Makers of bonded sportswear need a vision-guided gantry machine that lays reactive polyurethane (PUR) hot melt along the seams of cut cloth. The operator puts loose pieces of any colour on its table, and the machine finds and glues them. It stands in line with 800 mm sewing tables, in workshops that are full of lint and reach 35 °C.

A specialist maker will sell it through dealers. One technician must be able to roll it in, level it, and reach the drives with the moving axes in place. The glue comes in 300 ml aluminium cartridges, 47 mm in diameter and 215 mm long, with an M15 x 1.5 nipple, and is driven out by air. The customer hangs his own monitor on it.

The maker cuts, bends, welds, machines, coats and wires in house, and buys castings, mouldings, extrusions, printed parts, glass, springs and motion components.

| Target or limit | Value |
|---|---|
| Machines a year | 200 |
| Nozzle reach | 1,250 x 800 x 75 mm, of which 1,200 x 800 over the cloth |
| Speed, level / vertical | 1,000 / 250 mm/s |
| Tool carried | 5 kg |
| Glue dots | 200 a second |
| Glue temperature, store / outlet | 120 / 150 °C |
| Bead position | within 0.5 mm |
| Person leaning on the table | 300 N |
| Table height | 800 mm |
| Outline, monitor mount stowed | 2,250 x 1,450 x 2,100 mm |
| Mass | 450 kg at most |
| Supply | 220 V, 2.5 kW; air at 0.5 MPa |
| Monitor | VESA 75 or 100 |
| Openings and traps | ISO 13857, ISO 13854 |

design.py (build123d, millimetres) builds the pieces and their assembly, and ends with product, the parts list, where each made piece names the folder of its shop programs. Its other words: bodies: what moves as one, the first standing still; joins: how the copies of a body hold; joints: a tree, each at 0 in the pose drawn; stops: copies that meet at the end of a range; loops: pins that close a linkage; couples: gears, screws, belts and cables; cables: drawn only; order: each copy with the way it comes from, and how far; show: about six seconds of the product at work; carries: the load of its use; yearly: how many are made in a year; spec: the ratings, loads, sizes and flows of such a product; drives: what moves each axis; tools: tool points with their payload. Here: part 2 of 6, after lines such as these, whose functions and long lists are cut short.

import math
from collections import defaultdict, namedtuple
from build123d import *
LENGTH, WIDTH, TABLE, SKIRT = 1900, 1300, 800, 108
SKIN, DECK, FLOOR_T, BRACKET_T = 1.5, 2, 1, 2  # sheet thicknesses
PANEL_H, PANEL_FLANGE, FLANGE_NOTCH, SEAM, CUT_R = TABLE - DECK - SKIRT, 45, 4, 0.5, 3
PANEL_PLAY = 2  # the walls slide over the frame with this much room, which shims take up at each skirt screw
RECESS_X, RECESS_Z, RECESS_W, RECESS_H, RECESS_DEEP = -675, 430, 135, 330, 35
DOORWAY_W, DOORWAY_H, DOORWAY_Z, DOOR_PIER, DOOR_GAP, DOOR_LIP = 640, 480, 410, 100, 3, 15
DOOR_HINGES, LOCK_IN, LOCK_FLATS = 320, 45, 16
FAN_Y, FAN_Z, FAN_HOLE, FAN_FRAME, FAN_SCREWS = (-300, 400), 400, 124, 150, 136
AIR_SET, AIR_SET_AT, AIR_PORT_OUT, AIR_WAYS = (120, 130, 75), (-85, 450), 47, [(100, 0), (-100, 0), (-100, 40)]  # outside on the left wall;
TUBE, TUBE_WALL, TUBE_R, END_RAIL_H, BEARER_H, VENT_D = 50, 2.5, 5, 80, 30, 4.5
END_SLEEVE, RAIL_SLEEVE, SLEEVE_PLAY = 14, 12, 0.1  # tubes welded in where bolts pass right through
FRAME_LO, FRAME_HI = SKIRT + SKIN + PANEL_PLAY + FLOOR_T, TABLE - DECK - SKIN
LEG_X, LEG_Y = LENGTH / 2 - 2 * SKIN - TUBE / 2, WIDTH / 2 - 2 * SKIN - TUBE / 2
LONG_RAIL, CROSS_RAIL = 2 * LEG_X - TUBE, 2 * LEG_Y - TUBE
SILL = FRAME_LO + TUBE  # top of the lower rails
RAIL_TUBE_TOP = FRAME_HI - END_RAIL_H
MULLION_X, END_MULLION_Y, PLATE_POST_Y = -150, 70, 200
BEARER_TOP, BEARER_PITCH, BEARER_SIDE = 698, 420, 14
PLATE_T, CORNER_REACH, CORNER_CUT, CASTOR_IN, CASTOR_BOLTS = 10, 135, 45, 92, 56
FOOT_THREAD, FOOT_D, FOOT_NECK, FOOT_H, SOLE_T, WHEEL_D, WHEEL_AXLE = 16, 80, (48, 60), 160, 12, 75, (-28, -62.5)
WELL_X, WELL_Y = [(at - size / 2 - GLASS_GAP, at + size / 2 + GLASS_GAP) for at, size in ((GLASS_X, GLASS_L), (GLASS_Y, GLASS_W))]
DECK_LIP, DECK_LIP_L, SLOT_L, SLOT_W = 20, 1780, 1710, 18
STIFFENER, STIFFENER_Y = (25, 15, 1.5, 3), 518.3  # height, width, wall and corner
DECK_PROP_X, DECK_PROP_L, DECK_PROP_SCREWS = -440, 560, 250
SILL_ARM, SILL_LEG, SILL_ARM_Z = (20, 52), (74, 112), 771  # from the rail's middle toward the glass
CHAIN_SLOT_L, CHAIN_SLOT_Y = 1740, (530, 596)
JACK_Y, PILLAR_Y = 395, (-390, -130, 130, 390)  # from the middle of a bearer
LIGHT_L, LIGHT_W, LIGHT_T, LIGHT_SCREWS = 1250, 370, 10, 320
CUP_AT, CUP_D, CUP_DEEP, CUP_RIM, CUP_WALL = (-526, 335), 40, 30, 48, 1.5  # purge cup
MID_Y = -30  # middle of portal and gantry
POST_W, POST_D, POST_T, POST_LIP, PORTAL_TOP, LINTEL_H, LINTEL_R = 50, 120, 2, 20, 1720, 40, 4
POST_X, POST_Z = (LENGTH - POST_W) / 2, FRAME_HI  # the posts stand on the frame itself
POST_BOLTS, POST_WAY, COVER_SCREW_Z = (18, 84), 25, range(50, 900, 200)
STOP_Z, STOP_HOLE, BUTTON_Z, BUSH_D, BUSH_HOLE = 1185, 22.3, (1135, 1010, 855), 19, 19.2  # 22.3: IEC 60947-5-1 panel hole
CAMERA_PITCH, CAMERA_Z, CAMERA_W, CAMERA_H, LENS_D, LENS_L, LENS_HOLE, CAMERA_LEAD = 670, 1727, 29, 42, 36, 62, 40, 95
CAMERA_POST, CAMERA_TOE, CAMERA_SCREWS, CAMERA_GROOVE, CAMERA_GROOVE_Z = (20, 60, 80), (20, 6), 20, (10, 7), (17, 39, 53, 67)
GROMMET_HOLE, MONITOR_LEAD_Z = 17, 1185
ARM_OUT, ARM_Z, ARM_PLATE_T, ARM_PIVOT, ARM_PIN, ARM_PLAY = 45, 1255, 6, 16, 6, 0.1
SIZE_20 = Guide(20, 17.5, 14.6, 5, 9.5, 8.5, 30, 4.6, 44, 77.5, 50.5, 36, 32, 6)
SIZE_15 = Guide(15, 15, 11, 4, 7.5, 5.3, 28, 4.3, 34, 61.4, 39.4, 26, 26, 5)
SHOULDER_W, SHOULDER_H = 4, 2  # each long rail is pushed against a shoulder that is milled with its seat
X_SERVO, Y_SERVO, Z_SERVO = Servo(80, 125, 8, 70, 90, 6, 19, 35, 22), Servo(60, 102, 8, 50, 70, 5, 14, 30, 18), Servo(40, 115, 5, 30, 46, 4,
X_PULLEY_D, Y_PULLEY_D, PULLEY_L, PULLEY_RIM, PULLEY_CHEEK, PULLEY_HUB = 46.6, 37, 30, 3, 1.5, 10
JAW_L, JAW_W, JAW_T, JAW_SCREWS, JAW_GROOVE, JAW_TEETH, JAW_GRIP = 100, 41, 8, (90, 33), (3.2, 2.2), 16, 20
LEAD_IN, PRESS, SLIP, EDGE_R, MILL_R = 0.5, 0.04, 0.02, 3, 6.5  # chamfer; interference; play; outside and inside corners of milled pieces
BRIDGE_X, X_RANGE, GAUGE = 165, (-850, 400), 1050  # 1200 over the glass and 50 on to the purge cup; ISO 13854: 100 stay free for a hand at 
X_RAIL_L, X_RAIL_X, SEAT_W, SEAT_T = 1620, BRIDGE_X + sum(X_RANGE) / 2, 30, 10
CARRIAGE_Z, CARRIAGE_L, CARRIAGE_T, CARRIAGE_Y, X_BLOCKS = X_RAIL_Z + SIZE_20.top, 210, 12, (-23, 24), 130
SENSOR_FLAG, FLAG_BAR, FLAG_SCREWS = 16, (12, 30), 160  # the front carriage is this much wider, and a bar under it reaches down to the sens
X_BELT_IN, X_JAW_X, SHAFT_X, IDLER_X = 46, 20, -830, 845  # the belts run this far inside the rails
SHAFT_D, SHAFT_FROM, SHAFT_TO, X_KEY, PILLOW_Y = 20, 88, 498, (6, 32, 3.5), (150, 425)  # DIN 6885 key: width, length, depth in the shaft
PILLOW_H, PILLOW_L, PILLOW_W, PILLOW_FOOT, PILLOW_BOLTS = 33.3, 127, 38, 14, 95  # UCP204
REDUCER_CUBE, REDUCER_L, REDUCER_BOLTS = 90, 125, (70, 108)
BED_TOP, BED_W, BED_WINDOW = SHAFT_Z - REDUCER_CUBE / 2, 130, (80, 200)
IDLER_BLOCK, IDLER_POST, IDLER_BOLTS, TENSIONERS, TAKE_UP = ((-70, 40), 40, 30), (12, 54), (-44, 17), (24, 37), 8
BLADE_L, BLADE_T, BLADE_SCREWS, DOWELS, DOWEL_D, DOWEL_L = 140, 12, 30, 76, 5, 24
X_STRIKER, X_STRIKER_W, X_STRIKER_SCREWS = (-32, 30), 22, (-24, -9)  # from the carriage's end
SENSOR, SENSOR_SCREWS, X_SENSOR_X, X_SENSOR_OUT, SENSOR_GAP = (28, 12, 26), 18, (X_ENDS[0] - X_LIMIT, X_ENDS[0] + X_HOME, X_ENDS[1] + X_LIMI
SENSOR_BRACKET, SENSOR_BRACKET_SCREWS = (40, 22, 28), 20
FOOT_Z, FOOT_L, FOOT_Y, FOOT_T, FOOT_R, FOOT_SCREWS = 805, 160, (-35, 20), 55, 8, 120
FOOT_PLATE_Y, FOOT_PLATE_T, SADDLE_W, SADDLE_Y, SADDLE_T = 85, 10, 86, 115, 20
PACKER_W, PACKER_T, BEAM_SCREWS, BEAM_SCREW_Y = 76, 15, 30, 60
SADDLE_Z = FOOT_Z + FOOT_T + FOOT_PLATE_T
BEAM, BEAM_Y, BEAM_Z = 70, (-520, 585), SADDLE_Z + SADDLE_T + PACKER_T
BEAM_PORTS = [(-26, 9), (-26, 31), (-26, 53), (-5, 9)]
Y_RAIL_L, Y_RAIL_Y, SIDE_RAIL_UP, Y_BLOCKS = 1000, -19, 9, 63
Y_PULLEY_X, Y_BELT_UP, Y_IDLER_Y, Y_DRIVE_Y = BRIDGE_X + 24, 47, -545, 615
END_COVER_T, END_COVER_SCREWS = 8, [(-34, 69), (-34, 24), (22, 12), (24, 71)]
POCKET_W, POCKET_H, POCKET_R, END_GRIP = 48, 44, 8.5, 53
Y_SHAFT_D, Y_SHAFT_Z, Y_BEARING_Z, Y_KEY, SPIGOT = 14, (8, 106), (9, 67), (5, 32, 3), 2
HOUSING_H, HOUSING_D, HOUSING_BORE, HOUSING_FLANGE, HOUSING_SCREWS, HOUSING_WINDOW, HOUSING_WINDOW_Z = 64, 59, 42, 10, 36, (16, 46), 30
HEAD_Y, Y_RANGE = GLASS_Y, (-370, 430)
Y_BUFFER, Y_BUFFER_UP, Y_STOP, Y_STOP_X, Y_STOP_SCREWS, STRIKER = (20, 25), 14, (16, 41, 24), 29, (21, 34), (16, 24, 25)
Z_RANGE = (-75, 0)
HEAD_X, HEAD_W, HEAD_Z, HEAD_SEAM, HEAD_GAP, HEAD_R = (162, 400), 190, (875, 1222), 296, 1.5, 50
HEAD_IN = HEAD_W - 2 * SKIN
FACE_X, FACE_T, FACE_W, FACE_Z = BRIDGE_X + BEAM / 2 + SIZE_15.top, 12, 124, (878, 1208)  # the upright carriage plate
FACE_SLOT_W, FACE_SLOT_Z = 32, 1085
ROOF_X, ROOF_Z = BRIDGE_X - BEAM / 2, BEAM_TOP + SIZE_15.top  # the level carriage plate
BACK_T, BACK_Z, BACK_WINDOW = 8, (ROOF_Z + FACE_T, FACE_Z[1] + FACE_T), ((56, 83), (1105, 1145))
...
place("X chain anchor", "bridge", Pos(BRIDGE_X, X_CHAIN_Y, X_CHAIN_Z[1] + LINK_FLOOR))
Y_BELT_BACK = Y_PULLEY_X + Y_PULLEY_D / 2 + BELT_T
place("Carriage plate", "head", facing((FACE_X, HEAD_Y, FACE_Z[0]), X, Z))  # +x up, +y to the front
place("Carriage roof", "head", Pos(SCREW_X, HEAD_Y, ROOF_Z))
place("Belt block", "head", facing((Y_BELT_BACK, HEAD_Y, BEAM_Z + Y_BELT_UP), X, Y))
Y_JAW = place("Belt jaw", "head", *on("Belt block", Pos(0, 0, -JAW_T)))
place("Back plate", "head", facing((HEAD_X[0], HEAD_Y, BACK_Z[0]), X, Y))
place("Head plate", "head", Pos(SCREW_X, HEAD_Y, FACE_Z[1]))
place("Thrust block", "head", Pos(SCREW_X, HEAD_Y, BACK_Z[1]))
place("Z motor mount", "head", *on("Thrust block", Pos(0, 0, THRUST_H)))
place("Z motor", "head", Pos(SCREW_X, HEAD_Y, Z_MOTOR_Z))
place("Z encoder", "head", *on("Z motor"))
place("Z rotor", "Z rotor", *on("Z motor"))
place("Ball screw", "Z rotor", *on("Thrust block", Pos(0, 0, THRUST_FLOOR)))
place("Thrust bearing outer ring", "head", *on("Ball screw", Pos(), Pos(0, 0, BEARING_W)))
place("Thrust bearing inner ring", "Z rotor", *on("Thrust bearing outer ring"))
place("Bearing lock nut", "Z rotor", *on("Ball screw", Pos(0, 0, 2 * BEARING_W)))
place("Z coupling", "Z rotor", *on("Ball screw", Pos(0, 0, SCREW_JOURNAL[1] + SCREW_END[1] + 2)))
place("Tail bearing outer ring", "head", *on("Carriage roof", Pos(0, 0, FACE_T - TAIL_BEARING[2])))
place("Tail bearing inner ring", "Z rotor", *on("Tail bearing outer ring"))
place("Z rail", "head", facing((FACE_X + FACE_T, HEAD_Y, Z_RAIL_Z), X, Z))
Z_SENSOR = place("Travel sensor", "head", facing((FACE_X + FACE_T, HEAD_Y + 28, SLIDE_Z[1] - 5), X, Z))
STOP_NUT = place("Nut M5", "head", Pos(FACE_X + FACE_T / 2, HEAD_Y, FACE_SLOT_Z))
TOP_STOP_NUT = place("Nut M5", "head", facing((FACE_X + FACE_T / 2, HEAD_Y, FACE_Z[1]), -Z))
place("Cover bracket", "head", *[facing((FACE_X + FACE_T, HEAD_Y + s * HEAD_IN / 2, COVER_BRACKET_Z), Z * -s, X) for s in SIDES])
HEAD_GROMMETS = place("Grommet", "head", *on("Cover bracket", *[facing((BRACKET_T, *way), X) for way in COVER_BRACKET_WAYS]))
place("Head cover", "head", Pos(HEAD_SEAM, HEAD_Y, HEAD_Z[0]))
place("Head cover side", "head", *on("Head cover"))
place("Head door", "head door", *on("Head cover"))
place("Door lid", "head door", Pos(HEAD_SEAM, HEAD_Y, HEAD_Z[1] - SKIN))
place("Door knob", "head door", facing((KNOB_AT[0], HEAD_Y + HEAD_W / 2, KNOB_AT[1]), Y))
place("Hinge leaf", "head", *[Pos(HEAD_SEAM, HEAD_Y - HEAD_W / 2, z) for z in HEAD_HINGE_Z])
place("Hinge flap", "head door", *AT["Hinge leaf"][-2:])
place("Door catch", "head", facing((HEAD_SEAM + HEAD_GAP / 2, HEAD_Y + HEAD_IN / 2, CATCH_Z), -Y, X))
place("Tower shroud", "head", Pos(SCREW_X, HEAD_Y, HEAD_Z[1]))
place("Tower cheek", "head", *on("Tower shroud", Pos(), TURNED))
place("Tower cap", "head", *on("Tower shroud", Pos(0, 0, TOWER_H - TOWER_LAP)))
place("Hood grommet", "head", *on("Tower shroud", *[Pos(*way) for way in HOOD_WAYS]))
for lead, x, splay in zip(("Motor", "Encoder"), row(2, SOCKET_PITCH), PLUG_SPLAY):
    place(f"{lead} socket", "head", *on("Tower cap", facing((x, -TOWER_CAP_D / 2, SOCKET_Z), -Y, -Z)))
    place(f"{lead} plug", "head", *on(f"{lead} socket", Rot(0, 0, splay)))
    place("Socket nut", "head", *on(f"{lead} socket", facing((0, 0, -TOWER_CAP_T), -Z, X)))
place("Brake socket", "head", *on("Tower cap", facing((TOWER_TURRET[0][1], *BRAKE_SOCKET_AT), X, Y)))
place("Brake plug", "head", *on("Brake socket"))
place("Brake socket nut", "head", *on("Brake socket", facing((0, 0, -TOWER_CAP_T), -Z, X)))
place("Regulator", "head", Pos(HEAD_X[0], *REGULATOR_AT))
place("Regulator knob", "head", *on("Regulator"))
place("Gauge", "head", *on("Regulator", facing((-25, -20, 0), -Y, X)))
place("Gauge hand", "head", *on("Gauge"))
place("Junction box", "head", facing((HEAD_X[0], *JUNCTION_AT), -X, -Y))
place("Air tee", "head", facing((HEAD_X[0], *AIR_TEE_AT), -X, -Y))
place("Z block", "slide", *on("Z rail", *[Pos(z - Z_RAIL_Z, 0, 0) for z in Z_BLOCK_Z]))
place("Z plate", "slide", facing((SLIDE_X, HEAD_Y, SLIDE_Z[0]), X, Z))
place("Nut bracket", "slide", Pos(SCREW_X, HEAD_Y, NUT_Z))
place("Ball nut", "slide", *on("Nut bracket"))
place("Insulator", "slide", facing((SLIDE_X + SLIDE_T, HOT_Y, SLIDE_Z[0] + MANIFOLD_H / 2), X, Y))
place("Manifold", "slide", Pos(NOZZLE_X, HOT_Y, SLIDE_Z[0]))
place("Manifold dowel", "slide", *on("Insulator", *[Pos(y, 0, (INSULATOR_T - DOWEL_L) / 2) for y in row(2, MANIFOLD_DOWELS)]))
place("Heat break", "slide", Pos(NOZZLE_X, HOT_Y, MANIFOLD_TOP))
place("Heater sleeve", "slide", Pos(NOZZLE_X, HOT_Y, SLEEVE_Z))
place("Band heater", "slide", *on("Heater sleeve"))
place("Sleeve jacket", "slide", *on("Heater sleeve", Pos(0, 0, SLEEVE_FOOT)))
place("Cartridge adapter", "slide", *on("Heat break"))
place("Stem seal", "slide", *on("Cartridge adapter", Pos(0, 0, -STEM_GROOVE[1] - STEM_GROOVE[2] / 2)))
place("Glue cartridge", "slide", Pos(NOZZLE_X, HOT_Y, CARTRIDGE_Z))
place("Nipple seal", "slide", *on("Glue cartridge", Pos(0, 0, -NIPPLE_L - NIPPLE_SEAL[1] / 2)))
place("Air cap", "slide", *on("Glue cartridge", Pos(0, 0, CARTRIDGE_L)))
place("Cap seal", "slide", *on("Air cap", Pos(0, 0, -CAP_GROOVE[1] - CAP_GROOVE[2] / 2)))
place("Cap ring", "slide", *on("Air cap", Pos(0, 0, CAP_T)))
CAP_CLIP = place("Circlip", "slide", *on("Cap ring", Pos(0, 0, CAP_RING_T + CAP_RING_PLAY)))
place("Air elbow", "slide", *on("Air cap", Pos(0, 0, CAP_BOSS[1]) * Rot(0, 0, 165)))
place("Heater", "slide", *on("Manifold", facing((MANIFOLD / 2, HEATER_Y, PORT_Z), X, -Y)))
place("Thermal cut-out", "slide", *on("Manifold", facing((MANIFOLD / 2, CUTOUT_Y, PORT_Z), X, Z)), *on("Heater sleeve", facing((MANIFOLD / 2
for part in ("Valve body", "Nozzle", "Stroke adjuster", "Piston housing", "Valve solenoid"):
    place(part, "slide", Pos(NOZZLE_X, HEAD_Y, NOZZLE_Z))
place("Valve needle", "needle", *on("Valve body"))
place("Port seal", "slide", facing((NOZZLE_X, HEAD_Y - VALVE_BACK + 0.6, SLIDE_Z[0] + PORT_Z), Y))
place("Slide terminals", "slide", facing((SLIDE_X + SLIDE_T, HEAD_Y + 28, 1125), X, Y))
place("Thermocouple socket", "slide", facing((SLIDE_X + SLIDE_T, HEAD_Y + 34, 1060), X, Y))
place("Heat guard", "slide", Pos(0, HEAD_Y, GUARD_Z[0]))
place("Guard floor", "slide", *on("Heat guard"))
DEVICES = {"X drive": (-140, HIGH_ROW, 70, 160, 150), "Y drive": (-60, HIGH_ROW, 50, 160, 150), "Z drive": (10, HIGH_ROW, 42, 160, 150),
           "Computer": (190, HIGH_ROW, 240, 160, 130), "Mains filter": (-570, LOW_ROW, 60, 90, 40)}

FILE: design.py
RAIL_UNITS = {"Terminal row": ((TERMINALS_X,), 190, 50, 45), "Signal terminals": ((-410,), 62, 70, 55), "Contactor": ((-352, -305), 45, 77, 86),
              "Safety relay": ((-266,), 22.5, 99, 113), "Temperature controller": ((-231, -197), 30, 90, 85)}
RELAY, JUNCTION, SLIDE_TERMINALS, COUPLE_SOCKET = (45, 36, 23), (70, 74, 40), (26, 50, 20), (18, 26, 16)
place("Electrical plate", "frame", on_plate(BOARD_PLATE_X, BOARD_PLATE_Z))
place("Cable trunk", "frame", Pos(BOARD_PLATE_X, TRUNK_Y, SILL))
for name, (x, z, *_) in DEVICES.items():
    place(name, "frame", on_plate(x, z))
place("Solid state relay", "frame", *[on_plate(x, LOW_ROW) for x in RELAY_X])
place("Power supply", "frame", on_plate(SUPPLY_X, LOW_ROW))
place("DIN rail", "frame", on_plate(DIN_X, LOW_ROW), on_plate(TERMINALS_X, HIGH_ROW))
for name, (xs, *_) in RAIL_UNITS.items():
    place(name, "frame", *[on_plate(x, HIGH_ROW if name == "Terminal row" else LOW_ROW, 7.5) for x in xs])
place("Interface board", "frame", on_plate(PCB_X, LOW_ROW, PCB_LIFT))
place("Board standoff", "frame", *on("Interface board", *[Pos(*p, -PCB_LIFT) for p in grid(*PCB_SCREWS)]))

# Cable chains: the fixed end with +x along the lower run; the last pin from there; degrees a link turns in the bend; how the axis moves that pin
Chain = namedtuple("Chain", "axis start end links turn way fixed_to moved_by")
Y_CHAIN_Z, Y_CHAIN_FROM, Y_CHAIN_TO, X_CHAIN_FROM = (SADDLE_Z + BRACKET_T + LINK_FLOOR, HEAD_Z[1] - Y_ANCHOR_T - LINK_FLOOR), -65, HEAD_Y - 20, -10
X_CHAIN = Chain("X", Pos(X_CHAIN_FROM, X_CHAIN_Y, X_CHAIN_Z[0]), (BRIDGE_X + LINK_SCREW[0] - X_CHAIN_FROM, X_CHAIN_Z[1] - X_CHAIN_Z[0]), 30, 20, 1, "frame", "bridge")
Y_CHAIN = Chain("Y", facing((Y_CHAIN_X, Y_CHAIN_FROM, Y_CHAIN_Z[0]), Z, -Y), (Y_CHAIN_FROM - Y_CHAIN_TO, Y_CHAIN_Z[1] - Y_CHAIN_Z[0]), 23, 25, -1, "bridge", "head")


def chain_headings(chain, travel=0):
    """The heading of each link with the axis at that travel: flat in the tray, round the bend, straight, and over into the moving end."""
    def ramp(k, start, rise):
        area = lambda u: chain.turn * min(max(u, 0), rise / chain.turn) ** 2 / 2 + rise * max(u - rise / chain.turn, 0)
        return area(k + 1 - start) - area(k - start)

    def headings(flat, slope):
        return [ramp(k, flat, 180 - slope) + ramp(k, chain.links - 1 - slope / chain.turn, slope) for k in range(chain.links)]

    def miss(flat, slope):
        turns = [math.radians(h) for h in headings(flat, slope)[:-1]]
        return complex(LINK * sum(map(math.cos, turns)) - reach, LINK * sum(map(math.sin, turns)) - chain.end[1])

    reach, straight = chain.end[0] + chain.way * travel, LINK * (chain.links - 1 - 180 / chain.turn)
    rise = chain.end[1] - 2 * LINK / math.radians(chain.turn)
    upper = ((straight - reach) ** 2 + rise ** 2) / (2 * (straight - reach))
    flat, slope = (straight - upper) / LINK, math.degrees(math.atan2(rise, straight - reach - upper))
    for _ in range(6):
        now = miss(flat, slope)
        a, b = (miss(flat + 0.001, slope) - now) * 1000, (miss(flat, slope + 0.001) - now) * 1000
        det = a.real * b.imag - a.imag * b.real
        flat, slope = flat - (now.real * b.imag - now.imag * b.real) / det, slope - (a.real * now.imag - a.imag * now.real) / det
    return headings(flat, slope)


LINKS = {}  # the body, copy and place of each link of each chain
for chain in (X_CHAIN, Y_CHAIN):
    LINKS[chain.axis], pin = [], Vector()
    for k, heading in enumerate(chain_headings(chain)):
        body = {0: chain.fixed_to, chain.links - 1: chain.moved_by}.get(k, f"{chain.axis} link {k}")
        at = chain.start * Pos(pin) * Rot(0, -heading, 0)
        LINKS[chain.axis].append((body, place("Chain link" if "link" in body else "Chain end", body, at)[0], at))
        pin += Vector(math.cos(math.radians(heading)), 0, math.sin(math.radians(heading))) * LINK
place("Y chain anchor", "head", Pos(HEAD_X[0], Y_CHAIN_TO + LINK_SCREW[0], HEAD_Z[1]))

# ---------------------------------------------------------------- fastenings

CAP, BUTTON, HEX, GRUB = ("Cap screw", "ISO4762"), ("Button screw", "ISO7380"), ("Bolt", "ISO4017"), ("Set screw", "ISO4026")
RIVET, CLINCH, PLAIN = "Rivet nut", "Clinch nut", "Nut"
END_RAILS, RAIL_TUBES = ("Upper end rail", "Idler end rail"), ("Front rail tube", "Rear rail tube")
Fastening = namedtuple("Fastening", "d length seats copies")
FASTENINGS, SCREW_PIECES = {}, {}


def fasten(name, kind, d, length, hosts, points, way=Z):
    """A pattern of screws, stated once for the screws and for all their holes: where the heads seat, in the coordinates of each host, and the way they point."""
    hosts = every(hosts) if isinstance(hosts, str) else hosts
    size, seats, names = f"M{d}x{length}", [], []
    SCREW_PIECES[f"{kind[0]} {size}"] = f"{kind[1]} {size}"
    for host in hosts:
        piece, _, number = host.rpartition("-")
        mine = [AT[piece][int(number) - 1] * facing(p, way) for p in points]
        seats += mine
        names += place(f"{kind[0]} {size}", BODY[host], *mine)
    earlier = FASTENINGS.get(name, Fastening(d, length, [], []))
    FASTENINGS[name] = Fastening(d, length, earlier.seats + seats, earlier.copies + names)


NUTS, NUT_JOINS = {}, []


def nuts(name, kind, grip, *hosts, count=None):
    """Puts a nut on each screw of a fastening, so far under its head. Rivet and clinch nuts are set in the nearest of the hosts."""
    d, _, seats, screws = FASTENINGS[name]
    NUTS[name] = (kind, [])
    for seat, screw in zip(seats[:count], screws):
        at = seat * facing((0, 0, -grip), -Z)
        NUTS[name][1].extend(place(f"{kind} M{d}", BODY[screw], at))
        seen = [(host, (spot.inverse() * at).position) for piece in hosts for host, spot in zip(every(piece), AT[piece]) if BODY[host] == BODY[screw]]
        if seen:
            host, _ = min(seen, key=lambda pair: (round(math.hypot(pair[1].Y, pair[1].Z)), abs(pair[1].X)))
            NUT_JOINS.append([NUTS[name][1][-1], host, "stake" if kind == RIVET else "press"])


def level(points, z):
    return [(*p, z) for p in points]


def block_holes(guide, z):
    return level(grid(guide.along, guide.across), guide.top + z)


# All set screws, and all screws of the drives, the bridge and the head, go in with medium threadlocker
RIM = [(x, s * LEG_Y) for x in row(6, 296) for s in SIDES]
POST_PATTERN = grid(*POST_BOLTS, (LEG_X - POST_X, 0))
fasten("castors", HEX, 8, 12, "Castor plate", level(grid(CASTOR_BOLTS, CASTOR_BOLTS), -3), -Z)
fasten("floor", BUTTON, 4, 10, "Floor", [(x, y, 0) for x in BEARER_X[::2] for y in row(3, 480)], -Z)
fasten("skirt", BUTTON, 4, 16, "Floor", level(RIM + grid(2 * LEG_X, 700), -SKIN - PANEL_PLAY), -Z)
place("Skirt shim", "frame", *[seat * Pos(0, 0, -SKIN) for seat in FASTENINGS["skirt"].seats])
fasten("deck", BUTTON, 4, 12, "Front deck", level(RIM + [(s * LEG_X, y) for s in SIDES for y in (-580, -525, -450, -190, 130, 340, 440, 512, 565)], 0))
fasten("deck pillars", BUTTON, 4, 8, "Deck pillar", [(0, 0, TABLE - BEARER_TOP)])
fasten("fans", BUTTON, 4, 10, "Filter fan", level(grid(FAN_SCREWS, FAN_SCREWS), -SKIN), -Z)
fasten("air set", BUTTON, 4, 8, "Air set", level(grid(0, AIR_SET[1] + 12), TAB))
fasten("cabinet hinges", BUTTON, 3, 5, every("Hinge leaf")[:4], [(x, -SKIN, z) for x, z in grid(36, 26)], -Y)
fasten("head hinges", BUTTON, 3, 5, every("Hinge leaf")[4:], [(x, -SKIN, z) for x, z in grid(36, 26)], -Y)
for name, flaps in (("cabinet hinges", every("Hinge flap")[:4]), ("head hinges", every("Hinge flap")[4:])):
    BODY.update({screw: BODY[flaps[k // 4]] for k, screw in enumerate(FASTENINGS[name].copies) if k % 4 > 1})
fasten("lights", BUTTON, 4, 20, "Light panel", level(grid(3 * BEARER_PITCH - 2 * BEARER_SIDE, LIGHT_SCREWS), LIGHT_T))
fasten("sockets", BUTTON, 3, 8, "Breaker", level(grid(70, 0), TAB))
fasten("sockets", BUTTON, 3, 8, every("Mains inlet", "Mains outlet"), level(grid(42, 0), TAB))
fasten("sockets", BUTTON, 3, 8, "Data socket", level(grid(19, 24)[::3], TAB))
fasten("main switch", BUTTON, 4, 16, "Main switch plate", level(grid(48, 48), 6))
fasten("post feet", CAP, 8, 90, every("Post plate")[::2], level(POST_PATTERN, RAIL_TUBE_TOP - POST_Z), -Z)
place("End rail sleeve", "frame", *[Pos(seat.position) for seat in FASTENINGS["post feet"].seats])
fasten("post heads", CAP, 8, 12, every("Post plate")[1::2], level(POST_PATTERN, PLATE_T + POST_T))
fasten("post covers", BUTTON, 3, 6, "Post cover", [(0, y, z) for y in row(2, POST_D - POST_LIP - 4) for z in COVER_SCREW_Z], -X)
fasten("camera brackets", CAP, 4, 16, "Camera bracket", level(grid(0, 40, (-CAMERA_POST[0] - CAMERA_TOE[0] / 2, 0)), CAMERA_TOE[1]))
fasten("cameras", CAP, 3, 25, "Camera", [(-CAMERA_W / 2 - CAMERA_POST[0], y, CAMERA_H / 2) for y in row(2, CAMERA_SCREWS)], -X)
fasten("monitor arm", CAP, 5, 16, "Arm mount", [(ARM_OUT - ARM_PLATE_T, y, z) for y, z in grid(54, 84, (0, 2))], -X)
ARM_NUTS = place("Nut M5", "frame", *[seat * facing((0, 0, -ARM_PLATE_T - POST_T), -Z) for seat in FASTENINGS["monitor arm"].seats])

fasten("X rails", CAP, 5, 16, "X rail", [(x, 0, SIZE_20.h - SIZE_20.sink) for x in rail_holes(X_RAIL_L)])
fasten("X reducer", CAP, 6, 20, "X reducer", level(grid(*REDUCER_BOLTS), 10 - REDUCER_CUBE / 2))
fasten("X motor", CAP, 6, 20, "X motor", level(flange_holes(X_SERVO), X_SERVO.flange))
fasten("pillow blocks", HEX, 10, 40, "Pillow block", level(grid(PILLOW_BOLTS, 0), PILLOW_FOOT + 2))
place("Washer M10", "frame", *[seat * Pos(0, 0, -2) for seat in FASTENINGS["pillow blocks"].seats])
fasten("pillow inserts", GRUB, 6, 6, "Pillow insert", [(SHAFT_D / 2 + 6, 0, -17)], X)
fasten("X pulleys", GRUB, 5, 6, "X pulley", [(SHAFT_D / 2 + 2.5 + 6, 0, -(PULLEY_L + PULLEY_HUB) / 2)], X)
fasten("idler blocks", CAP, 6, 90, "Idler block", [(x, 0, IDLER_BLOCK[2] + 1.6) for x in IDLER_BOLTS])
place("Washer M6", "frame", *on("Idler block", *[Pos(x, 0, IDLER_BLOCK[2]) for x in IDLER_BOLTS]))
place("Nut M6", "frame", *on("Idler block", *[facing((x, 0, -TUBE), -Z) for x in IDLER_BOLTS]))
place("Rail tube sleeve", "frame", *[Pos(nut.position) for nut in AT["Nut M6"]])
fasten("X tensioners", CAP, 5, 40, "Idler block", [(IDLER_BLOCK[0][1] - IDLER_POST[0], y, TENSIONERS[1]) for y in row(2, TENSIONERS[0])], -X)  # set to the belt's tension, not drawn tight
fasten("sensor brackets", BUTTON, 4, 12, "Sensor bracket", [(x, -BRACKET_T, 10 - SENSOR_BRACKET[2]) for x in row(2, SENSOR_BRACKET_SCREWS)], -Y)
for name, sensors in (("X sensors", X_SENSORS), ("Y sensors", Y_SENSORS), ("Z sensor", Z_SENSOR)):
    fasten(name, CAP, 3, 12, sensors, level(grid(SENSOR_SCREWS, 0), 7))
fasten("X tray", BUTTON, 4, 12, "X chain tray", [(x, BRACKET_T, RAIL_TUBE_TOP - TUBE / 2 - AT["X chain tray"][0].position.Z) for x in row(4, X_TRAY_SCREWS)], Y)
fasten("deck prop", BUTTON, 4, 12, "Deck prop", [(x, 0, BRACKET_T) for x in row(3, DECK_PROP_SCREWS)])
fasten("X blocks", CAP, 5, 12, "X block", block_holes(SIZE_20, 7))
fasten("blades", CAP, 6, 16, every(*CARRIAGES), level(grid(BLADE_SCREWS, 0), 6.5), -Z)
fasten("X jaws", CAP, 4, 16, X_JAWS, level(grid(*JAW_SCREWS), 16))
fasten("X strikers", CAP, 4, 16, "X striker", [(x, 0, X_STRIKER_W / 2 - 4.5) for x in X_STRIKER_SCREWS])

fasten("sensor flag", CAP, 4, 16, "Sensor flag", level(grid(FLAG_SCREWS, 0), FLAG_BAR[1] / 2 + CARRIAGE_T - 4.5))

fasten("bridge feet", CAP, 6, 50, "Foot plate", level(grid(FOOT_SCREWS, 0), 3.5))
fasten("beam", CAP, 6, 55, "Packer", level(grid(BEAM_SCREWS, BEAM_SCREWS, (0, BEAM_SCREW_Y)), -SADDLE_T - FOOT_PLATE_T), -Z)
fasten("top rail", CAP, 4, 16, every("Y rail")[:1], [(x, 0, SIZE_15.h - SIZE_15.sink) for x in rail_holes(Y_RAIL_L)])
fasten("side rail", CAP, 4, 16, every("Y rail")[1:], [(x, 0, SIZE_15.h - SIZE_15.sink) for x in rail_holes(Y_RAIL_L)])
fasten("front end", CAP, 6, 65, "Bridge beam", [(x, BEAM_Y[0] - END_GRIP, z) for x, z in BEAM_PORTS], -Y)
fasten("rear end", CAP, 6, 65, "Bridge beam", [(x, BEAM_Y[1] + END_GRIP, z) for x, z in BEAM_PORTS], Y)
for name, cover, s in zip(("front cover", "rear cover"), every("End cover"), SIDES):
    fasten(name, BUTTON, 4, 16, [cover], [(x, s * END_COVER_T / 2, z) for x, z in END_COVER_SCREWS], Y * s)
fasten("Y tensioner", CAP, 6, 20, ["End cover-1"], [(0, -END_COVER_T / 2, Y_BELT_UP)], -Y)
fasten("Y pulley", GRUB, 5, 6, "Y pulley", [(Y_SHAFT_D / 2 + 2 + 6, 0, -(PULLEY_L + PULLEY_HUB) / 2)], X)
fasten("coupling housing", CAP, 4, 65, "Coupling housing", level(grid(HOUSING_SCREWS, HOUSING_SCREWS), HOUSING_H - 8))
fasten("Y motor", CAP, 5, 90, "Y motor", level(flange_holes(Y_SERVO), Y_SERVO.flange))
fasten("Y stops", CAP, 5, 25, "Y stop", [(0, y, 18) for y in Y_STOP_SCREWS])
fasten("Y tray", BUTTON, 4, 8, "Y chain tray", [(12, MID_Y + s * (GAUGE / 2 - y), BRACKET_T) for s in SIDES for y in (25, 70)])
fasten("X anchor", CAP, 5, 20, "X chain anchor", level(grid(0, 22, (22, 0)), 7), -Z)
for end, length in zip(every("Chain end"), (8, 12, 8, 8)):
    fasten(end, BUTTON, 4, length, [end], level(grid(0, LINK_SCREW[1], (LINK_SCREW[0], 0)), 4 - LINK_FLOOR))

fasten("top blocks", CAP, 4, 12, every("Y block")[:2], block_holes(SIZE_15, 7.5))
fasten("side blocks", CAP, 4, 12, every("Y block")[2:], block_holes(SIZE_15, 7.5))
fasten("carriage", CAP, 5, 20, "Carriage plate", [(ROOF_Z + FACE_T / 2 - FACE_Z[0], s * y, 6.5) for s in SIDES for y in (25, 52)])
fasten("Y jaw", CAP, 4, 20, Y_JAW, level(grid(*JAW_SCREWS), JAW_GRIP))
fasten("belt block", CAP, 6, 25, "Carriage roof", level(grid(0, 77, ((Y_BELT_BACK + FACE_X) / 2 - SCREW_X, 0)), FACE_T))
fasten("back plate foot", CAP, 4, 16, "Carriage roof", level(grid(0, Y_BLOCKS, (HEAD_X[0] + BACK_T / 2 - SCREW_X, 0)), 4.5), -Z)
fasten("back plate head", CAP, 5, 20, "Head plate", [(HEAD_X[0] - SCREW_X, y, FACE_T / 2) for y in row(2, 90)], -X)
fasten("head plate", CAP, 5, 16, "Head plate", [(FACE_X + FACE_T / 2 - SCREW_X, s * y, 6.5) for s in SIDES for y in (40, 54)])
fasten("Z rail", CAP, 4, 16, "Z rail", [(x, 0, SIZE_15.h - SIZE_15.sink) for x in rail_holes(Z_RAIL_L)])
fasten("Z stop", CAP, 5, 12, STOP_NUT, [(0, 0, NUT_Z + Z_RANGE[0] - Z_OVERRUN - FACE_SLOT_Z - 5)])
fasten("Z top stop", CAP, 5, 12, TOP_STOP_NUT, [(0, 0, FACE_Z[1] - SLIDE_Z[1] - Z_OVERRUN - 5)])
fasten("ball nut", CAP, 4, 20, "Ball nut", level(grid(NUT_CIRCLE / math.sqrt(2), NUT_CIRCLE / math.sqrt(2)), -10), -Z)
fasten("thrust block", CAP, 4, 45, "Z motor mount", level(grid(THRUST_SCREWS, THRUST_SCREWS), MOUNT_FLANGE))
fasten("Z motor", CAP, 4, 12, "Z motor", level(flange_holes(Z_SERVO), Z_SERVO.flange))
fasten("Z blocks", CAP, 4, 10, "Z block", block_holes(SIZE_15, 5.5))
fasten("nut bracket", CAP, 5, 20, "Nut bracket", [(SLIDE_X + SLIDE_T - SCREW_X, y, NUT_BRACKET_T / 2) for y in row(2, 15)], X)
fasten("manifold", CAP, 5, 100, "Insulator", level(grid(*MANIFOLD_SCREWS), INSULATOR_T + MANIFOLD + SPRING_PACK[2]))
place("Conical washers", "slide", *FASTENINGS["manifold"].seats)  # they take up the 0.13 by which the hot manifold outgrows its screws
fasten("sleeve", CAP, 4, 60, "Manifold", level(grid(SLEEVE_SCREWS, SLEEVE_SCREWS), 6), -Z)
fasten("valve", CAP, 4, 12, "Manifold", [(x, MANIFOLD / 2 + 5, PORT_Z) for x in row(2, VALVE_EARS)], Y)
fasten("heaters", BUTTON, 3, 6, "Heater", [(HEATER_TAB, 0, 1)])
fasten("cover brackets", BUTTON, 4, 8, "Cover bracket", [(BRACKET_T, COVER_BRACKET_LEGS[1] - 7, z) for z in row(2, 90)], X)
fasten("head cover", BUTTON, 4, 6, "Cover bracket", [(COVER_BRACKET_LEGS[0] - 9, -SKIN, z) for z in row(3, 74)], -Y)
fasten("door catch", BUTTON, 3, 8, "Door catch", level(grid(0, 28, (-11, 0)), -SKIN), -Z)
fasten("door knob", BUTTON, 4, 8, "Door knob", [(0, 0, -SKIN)], -Z)
fasten("Y anchor", BUTTON, 4, 12, "Y chain anchor", [(-Y_ANCHOR_T, y, 10 - Y_ANCHOR_H) for y in row(2, 24)], -X)
fasten("regulator", CAP, 4, 12, "Regulator", [(-5, 27, z) for z in row(2, 24)], -X)
fasten("tower cheeks", CAP, 4, 16, "Tower cheek", [(THRUST_W / 2 + CHEEK_GRIP, y, CHEEK_SCREW_Z[0]) for y in row(2, CHEEK_SCREWS)], X)
fasten("tower shroud", CAP, 4, 20, "Tower cheek", [(TOWER_W / 2 + CHEEK_GRIP, y, CHEEK_SCREW_Z[1]) for y in row(2, TOWER_SCREWS)], X)
for s in SIDES:
    fasten("tower cap", BUTTON, 4, 12, "Tower cap", [(s * TOWER_CAP_W / 2, y, TOWER_LAP / 2 - 1) for y in row(2, TOWER_SCREWS)], X * s)
fasten("junction box", BUTTON, 4, 8, "Junction box", level(grid(0, JUNCTION[1] + 12), TAB))
fasten("air tee", BUTTON, 4, 8, "Air tee", level(grid(0, AIR_TEE[1] + 12), TAB))
fasten("slide terminals", BUTTON, 4, 8, "Slide terminals", level(grid(0, SLIDE_TERMINALS[1] + 12), TAB))
fasten("slide terminals", BUTTON, 4, 8, "Thermocouple socket", level(grid(0, COUPLE_SOCKET[1] + 12), TAB))
for y, s in zip(GUARD_Y, SIDES):
    fasten("heat guard", BUTTON, 3, 8, "Heat guard", [(SLIDE_X + SLIDE_T / 2, y + s * GUARD_T, z) for z in (14, 52)], Y * s)

fasten("electrical plate", CAP, 5, 16, "Electrical plate", [(BOARD_PLATE_X - x, y, 0) for x in BEARER_X[::2] for y in row(3, 175)])
fasten("cable trunk", BUTTON, 4, 12, "Cable trunk", [(x - BOARD_PLATE_X, y, SKIN) for x in BEARER_X[::2] for y in row(2, 140)])
for name, (_, _, _, h, _) in DEVICES.items():
    fasten("devices", BUTTON, 4, 8, name, level(grid(0, h + 12), TAB))
fasten("devices", BUTTON, 4, 8, "Solid state relay", level(grid(0, RELAY[1] + 12), TAB))
fasten("DIN rail", BUTTON, 4, 6, "DIN rail", level(grid(DIN_L - 14, 0), 1))
fasten("devices", BUTTON, 4, 8, "Power supply", level(grid(0, POWER_SUPPLY[1] + 12), TAB))
fasten("board", BUTTON, 3, 6, "Interface board", level(grid(*PCB_SCREWS), PCB_T))

# Earth points, masked from the coat: a clinched stud and a nut in sheet of that thickness, a screw of that length elsewhere
EARTH_STUDS = {"Electrical plate-1": (on_plate(-420, 262), BRACKET_T), "Switch box-1": (facing((RECESS_X + 40, RECESS_DEEP + SKIN - WIDTH / 2, RECESS_Z), Y, -X), SKIN),
               **{door: (facing((at * Pos(60, SKIN, 0)).position, -Y, X), SKIN) for door, at in zip(every("Door"), AT["Door"])},
               "Head door-1": (facing((325, HEAD_Y - HEAD_IN / 2, 1205), Y, Z), SKIN), "Left post-1": (facing((POST_T - LENGTH / 2, MID_Y, 940), X, Y), POST_T)}
EARTH_SCREWS = {"Plate post-1": (facing((BEARER_X[0], PLATE_POST_Y + TUBE / 2, 190), Y, -Z), 12), "Bridge beam-1": (facing((BRIDGE_X - BEAM / 2, X_CHAIN_Y, BEAM_Z + 42), -X, -Y), 8),
                "Carriage plate-1": (facing((FACE_X + FACE_T, HEAD_Y - 30, 1198), X, Y), 8), "Manifold-1": (AT["Manifold"][0] * facing((MANIFOLD / 2, 30, PORT_Z), X, -Y), 8),
                "Heater sleeve-1": (AT["Heater sleeve"][0] * facing((MANIFOLD / 2, 0, EARTH_UP), X, Z), 8)}
EARTH_TAGS = {}
for host, (at, size) in {**EARTH_STUDS, **EARTH_SCREWS}.items():
    EARTH_TAGS[host] = place("Earth tag", BODY[host], at) + place("Toothed washer", BODY[host], at * Pos(0, 0, 1))
    if host in EARTH_STUDS:
        NUT_JOINS.append([*place("Earth stud", BODY[host], at * Pos(0, 0, -size)), host, "press"])
        EARTH_TAGS[host] += place("Nut M4", BODY[host], at * Pos(0, 0, 1.5))
    else:
        fasten(host, BUTTON, 4, size, EARTH_TAGS[host][1:], [(0, 0, 0.5)])
        EARTH_TAGS[host] += FASTENINGS[host].copies

# Pieces with a threaded stud of their own: thread and length
STUDS = {"X buffer": (6, 12), "Y buffer": (6, 10), "Deck pillar": (4, 10), "Board standoff": (3, 6), "Thermal cut-out": (4, 6), "Air elbow": (5, 5)}
for piece, size in STUDS.items():
    FASTENINGS[piece] = Fastening(*size, AT[piece], every(piece))

# No thread is cut in a wall thinner than its diameter, but for the feet, whose nuts share the load
nuts("floor", RIVET, FLOOR_T, "Cross rail")
nuts("skirt", RIVET, SKIN + PANEL_PLAY + FLOOR_T, "Long rail", "Lower end rail")
nuts("deck", RIVET, DECK + SKIN, "Long rail", *END_RAILS)
nuts("lights", RIVET, LIGHT_T, "Bearer")
nuts("Deck pillar", RIVET, 0, "Bearer")
nuts("sensor brackets", RIVET, BRACKET_T, *RAIL_TUBES)
nuts("X tray", RIVET, BRACKET_T, *RAIL_TUBES)
nuts("deck prop", RIVET, BRACKET_T, *RAIL_TUBES)
nuts("X buffer", RIVET, 0, *END_RAILS, count=2)
nuts("X tensioners", RIVET, LEG_X - TUBE / 2 - FASTENINGS["X tensioners"].seats[0].position.X, *END_RAILS)
nuts("electrical plate", RIVET, BRACKET_T, "Plate post")
nuts("Plate post-1", RIVET, 1.5, "Plate post")
nuts("cable trunk", RIVET, SKIN, "Cross rail")
nuts("camera brackets", RIVET, CAMERA_TOE[1], "Portal beam")
nuts("tower shroud", RIVET, CHEEK_GRIP, "Tower shroud")
nuts("tower cap", RIVET, TOWER_CAP_T + PRINT_PLAY, "Tower shroud")
nuts("cabinet hinges", CLINCH, 2 * SKIN, "Rear panel", "Door")
nuts("head hinges", CLINCH, 2 * SKIN, "Head cover", "Head door")
nuts("air set", CLINCH, TAB + SKIN, "Left panel")
nuts("post covers", CLINCH, SKIN + POST_T, "Left post", "Right post")
nuts("X sensors", CLINCH, 7 + BRACKET_T, "Sensor bracket")
nuts("Chain end-1", CLINCH, 4 + BRACKET_T, "X chain tray")
nuts("Chain end-3", CLINCH, 4 + BRACKET_T, "Y chain tray")
nuts("head cover", CLINCH, SKIN + BRACKET_T, "Cover bracket")
for name, foot in (("devices", TAB), ("DIN rail", 1), ("Board standoff", 0)):
    nuts(name, CLINCH, foot + BRACKET_T, "Electrical plate")
nuts("sockets", PLAIN, TAB + SKIN)

# ---------------------------------------------------------------- features

ADD, CUT = Mode.ADD, Mode.SUBTRACT
XY, YZ, XZ = Plane.XY, Plane.YZ, Plane.XZ
CENTRE = [(0, 0)]


def span(size):
    """A size is a pair of coordinates, or a width about 0."""
    return sorted(size) if isinstance(size, (tuple, list)) else (-size / 2, size / 2)


def pad(sketch, reach, plane, mode):
    """Extrudes a sketch between two coordinates on the axis square to its plane."""
    (start, end), way = span(reach), sum(plane.z_dir)
    extrude(plane.offset(start * way) * sketch.sketch, end - start, dir=plane.z_dir * way, mode=mode)


def block(u, v, reach, r=0, at=CENTRE, plane=XY, mode=ADD):
    (u0, u1), (v0, v1) = span(u), span(v)
    with BuildSketch() as sketch, Locations(*at), Locations(((u0 + u1) / 2, (v0 + v1) / 2)):
        RectangleRounded(u1 - u0, v1 - v0, r) if r else Rectangle(u1 - u0, v1 - v0)
    pad(sketch, reach, plane, mode)


def rod(d, reach, at=CENTRE, plane=XY, mode=ADD):
    with BuildSketch() as sketch, Locations(*at):
        Circle(d / 2)
    pad(sketch, reach, plane, mode)


def hole(d, reach, at=CENTRE, plane=XY):
    rod(d, reach, at, plane, CUT)


def slot(length, width, reach, at=CENTRE, plane=XY, mode=CUT, angle=0):
    with BuildSketch() as sketch, Locations(*at):
        SlotOverall(length, width, angle)
    pad(sketch, reach, plane, mode)


def hexagon(flats, reach, mode=ADD):
    with BuildSketch() as sketch:
        RegularPolygon(flats / 2, 6, major_radius=False)
    pad(sketch, reach, XY, mode)


def prism(outline, reach, plane=XY, mode=ADD):
    """Extrudes an outline; a third number rounds that corner."""
    with BuildSketch() as sketch:
        Polygon(*[corner[:2] for corner in outline], align=None)
        for u, v, *r in outline:
            if any(r):
                fillet(sketch.vertices().sort_by_distance((u, v, 0))[0], r[0])
    pad(sketch, reach, plane, mode)


def turned(profile, mode=ADD):
    """Revolves a profile of (diameter, z) about Z; a third number chamfers that corner."""
    with BuildSketch() as sketch:
        Polygon(*[(d / 2, z) for d, z, *_ in profile], align=None)
        for d, z, *edge in profile:
            if edge:
                chamfer(sketch.vertices().sort_by_distance((d / 2, z, 0))[0], edge[0])
    revolve(XZ * sketch.sketch, Axis.Z, mode=mode)


def folded(path, t, reach, plane):
    """A bent sheet: the path runs along one face with the metal on its left. The inside radius is t, or a corner's third number."""
    points = [Vector(corner[:2]) for corner in path]
    ways = [(b - a).normalized() for a, b in zip(points, points[1:])]
    near, far = [], []
    for corner, p, a, b in zip(path, points, ways[:1] + ways, ways + ways[-1:]):
        turn, r, q = round(a.cross(b).Z, 3), (*corner, t)[2], p + Z.cross(a + b) * (t / (1 + a.dot(b)))
        near.append((p.X, p.Y, r + t * (turn > 0) if turn else 0))
        far.append((q.X, q.Y, r + t * (turn < 0) if turn else 0))
    prism(near + far[::-1], reach, plane)


def tube(length, h=TUBE, w=TUBE, wall=TUBE_WALL, r=TUBE_R):
    with BuildSketch() as sketch:
        RectangleRounded(w, h, r)
        RectangleRounded(w - 2 * wall, h - 2 * wall, r - wall, mode=CUT)
    pad(sketch, length, YZ, ADD)


def lofted(rows, wall=0, mode=ADD):
    """A body of the tower's cap, flush with its front and its left side, through rows of height, right side and back. With a wall: the room in it."""
    left, front, sections = -TOWER_CAP_W / 2, -TOWER_CAP_D / 2, []
    for z, right, back in rows:
        with BuildSketch(mode=Mode.PRIVATE) as sketch, Locations(((left + right) / 2, (front + back) / 2)):
            RectangleRounded(right - left - 2 * wall, back - front - 2 * wall, TOWER_CAP_R - wall)
        sections.append(XY.offset(z - wall) * sketch.sketch)
    loft(sections, ruled=True, mode=mode)


def cutter(profile):
    with BuildPart() as tool:
        turned(profile)
    return tool.part


def drill_point(d, z):
    return [(d, z), (0, z - d / 2 * math.tan(math.radians(20)))]


def dowel_holes(depth, *mouths):
    """Blind reamed holes for dowels that go in so deep."""
    tool = cutter([(0, 0), (DOWEL_D, 0), *drill_point(DOWEL_D, -depth - RELIEF)])
    with Locations(*mouths):
        add(tool, mode=CUT)


def dowel_seats(thickness, near, far, angle=0):
    """A reamed hole for one dowel, and for the other a slot that points at it and takes up the scatter of their distance."""
    hole(DOWEL_D, (0, thickness), [near])
    slot(DOWEL_SLOT, DOWEL_D + SLIP, (0, thickness), [far], angle=angle)


def places_in(part, piece, places, depth):
    """Those places whose axis runs into the piece, in its own coordinates. All its copies get the same holes."""
    box, found = part.part.bounding_box(), {}
    for local in [at.inverse() * seat for at in AT[piece] for seat in places]:
        ends = zip(local.position, (local * Pos(0, 0, -depth)).position, box.min, box.max)
        if all(max(a, b) > low + 0.1 and min(a, b) < high - 0.1 for a, b, low, high in ends):
            found[tuple(round(c, 1) for c in local.position)] = local
    return list(found.values())


def screw_holes(part, piece, clear=(), sunk=(), tapped=(), blind=(), nutted=()):
    """The holes that the named fastenings need in a piece: clearance, counterbored, tapped through, tapped blind, or the holes of rivet and clinch nuts."""
    for name in (*clear, *sunk, *tapped, *blind, *nutted):
        d, length, seats, _ = FASTENINGS[name]
        if name in blind:
            end = -length - 2 * PITCH[d]
            profile = [(0, 0), (d, 0), (d, end), (TAP_DRILL[d], end), *drill_point(TAP_DRILL[d], end - 2 * PITCH[d])]
        elif name in nutted:
            size = (RIVET_NUT if NUTS[name][0] == RIVET else CLINCH_NUT)[d][0]
            profile = [(0, 0), (size, 0), (size, -length), (0, -length)]
        else:
            size, end = (d, -length - 8) if name in tapped else (CLEARANCE[d], -length)
            head = [(0, 60), (COUNTERBORE[d], 60), (COUNTERBORE[d], 0)] if name in sunk else [(0, 0)]
            profile = [*head, (size, 0), (size, end), (0, end)]
        tool = cutter(profile)
        with Locations(*places_in(part, piece, seats, length)):
            add(tool, mode=CUT)


def cutouts(part, piece, sizes, deep=3):
    """The panel holes for the units named: a diameter, or a width and a height."""
    for unit, size in sizes.items():
        with Locations(*places_in(part, piece, AT[unit], deep)):
            Box(*size, 2 * deep, mode=CUT) if isinstance(size, tuple) else Cylinder(size / 2, 2 * deep, mode=CUT)


# ---------------------------------------------------------------- frame


def vent():
    hole(VENT_D, (0, TUBE))


def make_leg():
    with BuildPart() as part:
        tube(FRAME_HI - FRAME_LO)
    return part.part


def make_long_rail():
    with BuildPart() as part:
        tube(LONG_RAIL)
        screw_holes(part, "Long rail", nutted=["deck"])
    return part.part


def make_lower_end_rail():
    with BuildPart() as part:
        tube(CROSS_RAIL)
        screw_holes(part, "Lower end rail", nutted=["skirt"])
    return part.part


def end_rail():
    tube(CROSS_RAIL, END_RAIL_H)
    hole(POST_WAY, END_RAIL_H, [(MID_Y, 0)])
    hole(END_SLEEVE + SLEEVE_PLAY, END_RAIL_H, grid(*POST_BOLTS[::-1], (MID_Y, 0)))


def make_upper_end_rail():
    with BuildPart() as part:
        end_rail()
        screw_holes(part, "Upper end rail", nutted=["deck", "X buffer"])
    return part.part


def make_idler_end_rail():
    with BuildPart() as part:
        end_rail()
        screw_holes(part, "Idler end rail", nutted=["X tensioners", "deck"])
    return part.part


def make_end_rail_sleeve():
    with BuildPart() as part:
        rod(END_SLEEVE, (0, END_RAIL_H))
        hole(END_SLEEVE - 2 * TUBE_WALL, (0, END_RAIL_H))
    return part.part


def make_rail_tube_sleeve():
    with BuildPart() as part:
        rod(RAIL_SLEEVE, (0, TUBE))
        hole(RAIL_SLEEVE - 2 * TUBE_WALL, (0, TUBE))
    return part.part


def make_cross_rail():
    with BuildPart() as part:
        tube(CROSS_RAIL)
        screw_holes(part, "Cross rail", nutted=["floor", "cable trunk"])
    return part.part


def make_middle_rail():
    with BuildPart() as part:
        tube(CROSS_RAIL)
        vent()
    return part.part


def make_mullion():
    with BuildPart() as part:
        tube(FRAME_HI - TUBE - SILL)
        vent()
    return part.part


def make_end_mullion():
    with BuildPart() as part:
        tube(RAIL_TUBE_TOP - SILL)
        vent()
    return part.part


def rail_tube():
    tube(LONG_RAIL + 2 * TUBE)
    hole(RAIL_SLEEVE + SLEEVE_PLAY, TUBE, [(IDLER_X + x, 0) for x in IDLER_BOLTS])


def make_front_rail_tube():
    with BuildPart() as part:
        rail_tube()
        screw_holes(part, "Front rail tube", nutted=["sensor brackets"])
    return part.part


def make_rear_rail_tube():
    with BuildPart() as part:
        rail_tube()
        screw_holes(part, "Rear rail tube", nutted=["X tray", "deck prop"])
    return part.part


def make_bearer():
    with BuildPart() as part:
        tube(GAUGE - TUBE, BEARER_H)
        hole(CLEARANCE[8], BEARER_H, grid(2 * JACK_Y, 0, (0, BEARER_SIDE)))
        screw_holes(part, "Bearer", nutted=["lights", "Deck pillar"])
    return part.part


def make_plate_post():
    with BuildPart() as part:
        tube(BEARER_TOP - BEARER_H - SILL)
        screw_holes(part, "Plate post", nutted=["electrical plate", "Plate post-1"])
    return part.part


def make_rail_seat():
    with BuildPart() as part:
        block(X_RAIL_L, SEAT_W, (0, SEAT_T))
        block(X_RAIL_L, (-SEAT_W / 2, -SIZE_20.w / 2), (0, SEAT_T + SHOULDER_H))
        screw_holes(part, "Rail seat", tapped=["X rails"])
    return part.part


def make_sill_bracket():
    """It reaches over the belt's clamp and carries the deck strip between slot and glass."""
    (tip, knee), (near, far) = SILL_ARM, SILL_LEG
    under, shelf, top = [z - BEARER_TOP for z in (SILL_ARM_Z, TABLE - DECK_LIP, TABLE - DECK)]
    with BuildPart() as part:
        prism([(near, 0), (far, 0), (far, shelf), (knee, shelf, 2), (knee, top), (tip, top), (tip, under, CUT_R), (near, under, CUT_R)], PLATE_T, YZ)
    return part.part


def make_drive_bed():
    with BuildPart() as part:
        block(BED_W, GAUGE - TUBE, (0, PLATE_T))
        block(*BED_WINDOW, (0, PLATE_T), PLATE_T, grid(0, sum(PILLOW_Y)), mode=CUT)
        screw_holes(part, "Drive bed", tapped=["X reducer", "pillow blocks"])
    return part.part


def corner_outline(gap=0):
    near, cut, far = -TUBE / 2 - gap, CORNER_CUT + gap, CORNER_REACH + gap
    return [(near, near), (cut, near), (far, CORNER_CUT - gap), (far, far), (CORNER_CUT - gap, far), (near, cut)]


def make_corner_plate():
    with BuildPart() as part:
        prism([(*corner, CUT_R) for corner in corner_outline()], (0, PLATE_T))
        hole(FOOT_THREAD, (0, PLATE_T))
        screw_holes(part, "Corner plate", tapped=["castors"])
    return part.part


# ---------------------------------------------------------------- panels, doors and deck


def make_floor():
    with BuildPart() as part:
        block(2 * LEG_X + TUBE - 2, 2 * LEG_Y + TUBE - 2, (0, FLOOR_T))
        for corner in CORNERS:
            prism([tuple((corner * Pos(*p)).position)[:2] for p in corner_outline(1)], (0, FLOOR_T), mode=CUT)
        screw_holes(part, "Floor", clear=["floor", "skirt"])
    return part.part


def flange_notch(width, at):
    block(width, 2 * FLANGE_NOTCH, (0, PANEL_FLANGE), at=at, plane=XZ, mode=CUT)


def panel(length):
    """A wall with a flange over and under the frame; the lower one stops short of the corner plates."""
    folded([(PANEL_FLANGE, PANEL_H), (0, PANEL_H), (0, 0), (PANEL_FLANGE, 0)], SKIN, length, YZ)
    flange_notch(2 * CORNER_REACH, grid(length, 0))


def end_panel(post):
    """Notched round the post, so that it comes off with the portal standing."""
    panel(WIDTH - 2 * (SKIN + SEAM))
    flange_notch(2 * (PANEL_FLANGE + SEAM), grid(WIDTH, 0, (0, PANEL_H)))
    flange_notch(POST_D + 2, [(post, PANEL_H)])


def make_front_panel():
    with BuildPart() as part:
        panel(LENGTH)
        block(RECESS_W, RECESS_H, (0, SKIN), CUT_R, [(RECESS_X, RECESS_Z - SKIRT)], XZ, CUT)
        screw_holes(part, "Front panel", clear=["deck", "skirt"])
    return part.part


def make_rear_panel():
    with BuildPart() as part:
        panel(LENGTH)
        block(DOORWAY_W, DOORWAY_H, (0, SKIN), CUT_R, grid(DOORWAY_W + DOOR_PIER, 0, (-MULLION_X, DOORWAY_Z - SKIRT)), XZ, CUT)
        screw_holes(part, "Rear panel", clear=["deck", "skirt"], nutted=["cabinet hinges"])
    return part.part


def make_left_panel():
    with BuildPart() as part:
        end_panel(-MID_Y)
        cutouts(part, "Left panel", {"Filter fan": (FAN_HOLE, FAN_HOLE), "Wall grommet": GROMMET_HOLE})
        screw_holes(part, "Left panel", clear=["deck", "skirt", "fans"], nutted=["air set"])
    return part.part


def make_right_panel():
    with BuildPart() as part:
        end_panel(MID_Y)
        screw_holes(part, "Right panel", clear=["deck", "skirt"])
    return part.part


def make_switch_box():
    with BuildPart() as part:
        for across, along, plane in ((RECESS_W, RECESS_H, XZ), (RECESS_H, RECESS_W, YZ)):
            wall, rim = across / 2 + SKIN, RECESS_DEEP - SKIN
            folded([(-wall, rim), (-wall, -SKIN), (wall, -SKIN), (wall, rim)], SKIN, along - 4 * SKIN, plane)
        # IEC 60320 C20 inlet and C19 outlet; D-size data sockets
        cutouts(part, "Switch box", {"Breaker": (57, 41), "Main switch plate": 12, "Mains inlet": (33, 25), "Mains outlet": (33, 25), "Data socket": 24, "Air inlet": 16.5, "Earth tag": 4})
        screw_holes(part, "Switch box", clear=["main switch", "sockets"])
    return part.part


def make_door_stop():
    with BuildPart() as part:
        block(DOOR_PIER + 2 * DOOR_LIP, DOORWAY_H - 2 * DOOR_LIP, (0, SKIN), CUT_R)
    return part.part


def make_door():
    top = DOORWAY_H / 2 - DOOR_GAP
    with BuildSketch() as lock, Locations((DOORWAY_W - DOOR_GAP / 2 - LOCK_IN, 0)):  # the double-D hole of a 19 x 16 cam lock
        Circle(BUSH_HOLE / 2)
        Rectangle(LOCK_FLATS + 0.3, BUSH_HOLE, mode=Mode.INTERSECT)
    with BuildPart() as part:
        folded([(DOOR_LIP, top), (0, top), (0, -top), (DOOR_LIP, -top)], SKIN, (DOOR_GAP / 2, DOORWAY_W - 1.5 * DOOR_GAP), YZ)
        pad(lock, (0, SKIN), XZ, CUT)
        cutouts(part, "Door", {"Earth tag": 4})
        screw_holes(part, "Door", nutted=["cabinet hinges"])
    return part.part


def deck_lip(edge, way, reach, plane):
    """A lip turned down along the edge of a deck sheet, with a relief at each end; way is the side on which the sheet lies."""
    (start, end), root = span(reach), edge + way * 3 * DECK
    block((edge, root), (-DECK, 0), (start - DECK, end + DECK), plane=plane, mode=CUT)
    folded([(root, 0), (edge, 0), (edge, -DECK_LIP)][::way], DECK, reach, plane)


def deck_strip(piece, side, edge, lip=True):
    """The deck is parted along each slot, so that its strips come off with the bridge in place."""
    middle = MID_Y + side * GAUGE / 2
    way = 1 if edge < middle else -1
    with BuildPart() as part:
        block(LENGTH, (edge, middle - way * SEAM / 2), (-DECK, 0))
        if lip:
            deck_lip(edge, way, DECK_LIP_L, YZ)
        block(SLOT_L, SLOT_W, (-DECK, 0), CUT_R, [(0, middle)], mode=CUT)
        screw_holes(part, piece, clear=["deck"])
    return part.part


def make_front_deck():
    return deck_strip("Front deck", -1, -WIDTH / 2, lip=False)


def make_front_sill():
    return deck_strip("Front sill", -1, WELL_Y[0])


def make_rear_sill():
    return deck_strip("Rear sill", 1, WELL_Y[1])


def make_rear_deck():
    return deck_strip("Rear deck", 1, CHAIN_SLOT_Y[0])


def make_deck_stiffener():
    with BuildPart() as part:
        tube(DECK_LIP_L, *STIFFENER)
    return part.part


def make_back_strip():
    with BuildPart() as part:
        block(LENGTH, (CHAIN_SLOT_Y[0] + SEAM, WIDTH / 2), (-DECK, 0))
        block(CHAIN_SLOT_L, (0, CHAIN_SLOT_Y[1]), (-DECK, 0), CUT_R, mode=CUT)
        screw_holes(part, "Back strip", clear=["deck"])
    return part.part


def end_deck(side):
    """Notched round the post, so that it lifts off the drive or the idlers."""
    edge, reach = WELL_X[side > 0], (WELL_Y[0] + SEAM, WELL_Y[1] - SEAM)
    folded([(side * LENGTH / 2, 0), (edge, 0), (edge, -DECK_LIP)][::side], DECK, reach, XZ)
    block(2 * (POST_W + DECK), POST_D + DECK, (-DECK, 0), at=[(side * LENGTH / 2, MID_Y)], mode=CUT)


def make_left_deck():
    with BuildPart() as part:
        end_deck(-1)
        for edge, way in zip(WELL_Y, (1, -1)):
            deck_lip(edge + way * SEAM, way, (-DECK_LIP_L / 2, WELL_X[0] - DECK_LIP), YZ)
        hole(CUP_D + 1, (-DECK, 0), [CUP_AT])
        screw_holes(part, "Left deck", clear=["deck", "deck pillars"])
    return part.part


def make_right_deck():
    with BuildPart() as part:
        end_deck(1)
        screw_holes(part, "Right deck", clear=["deck", "deck pillars"])
    return part.part
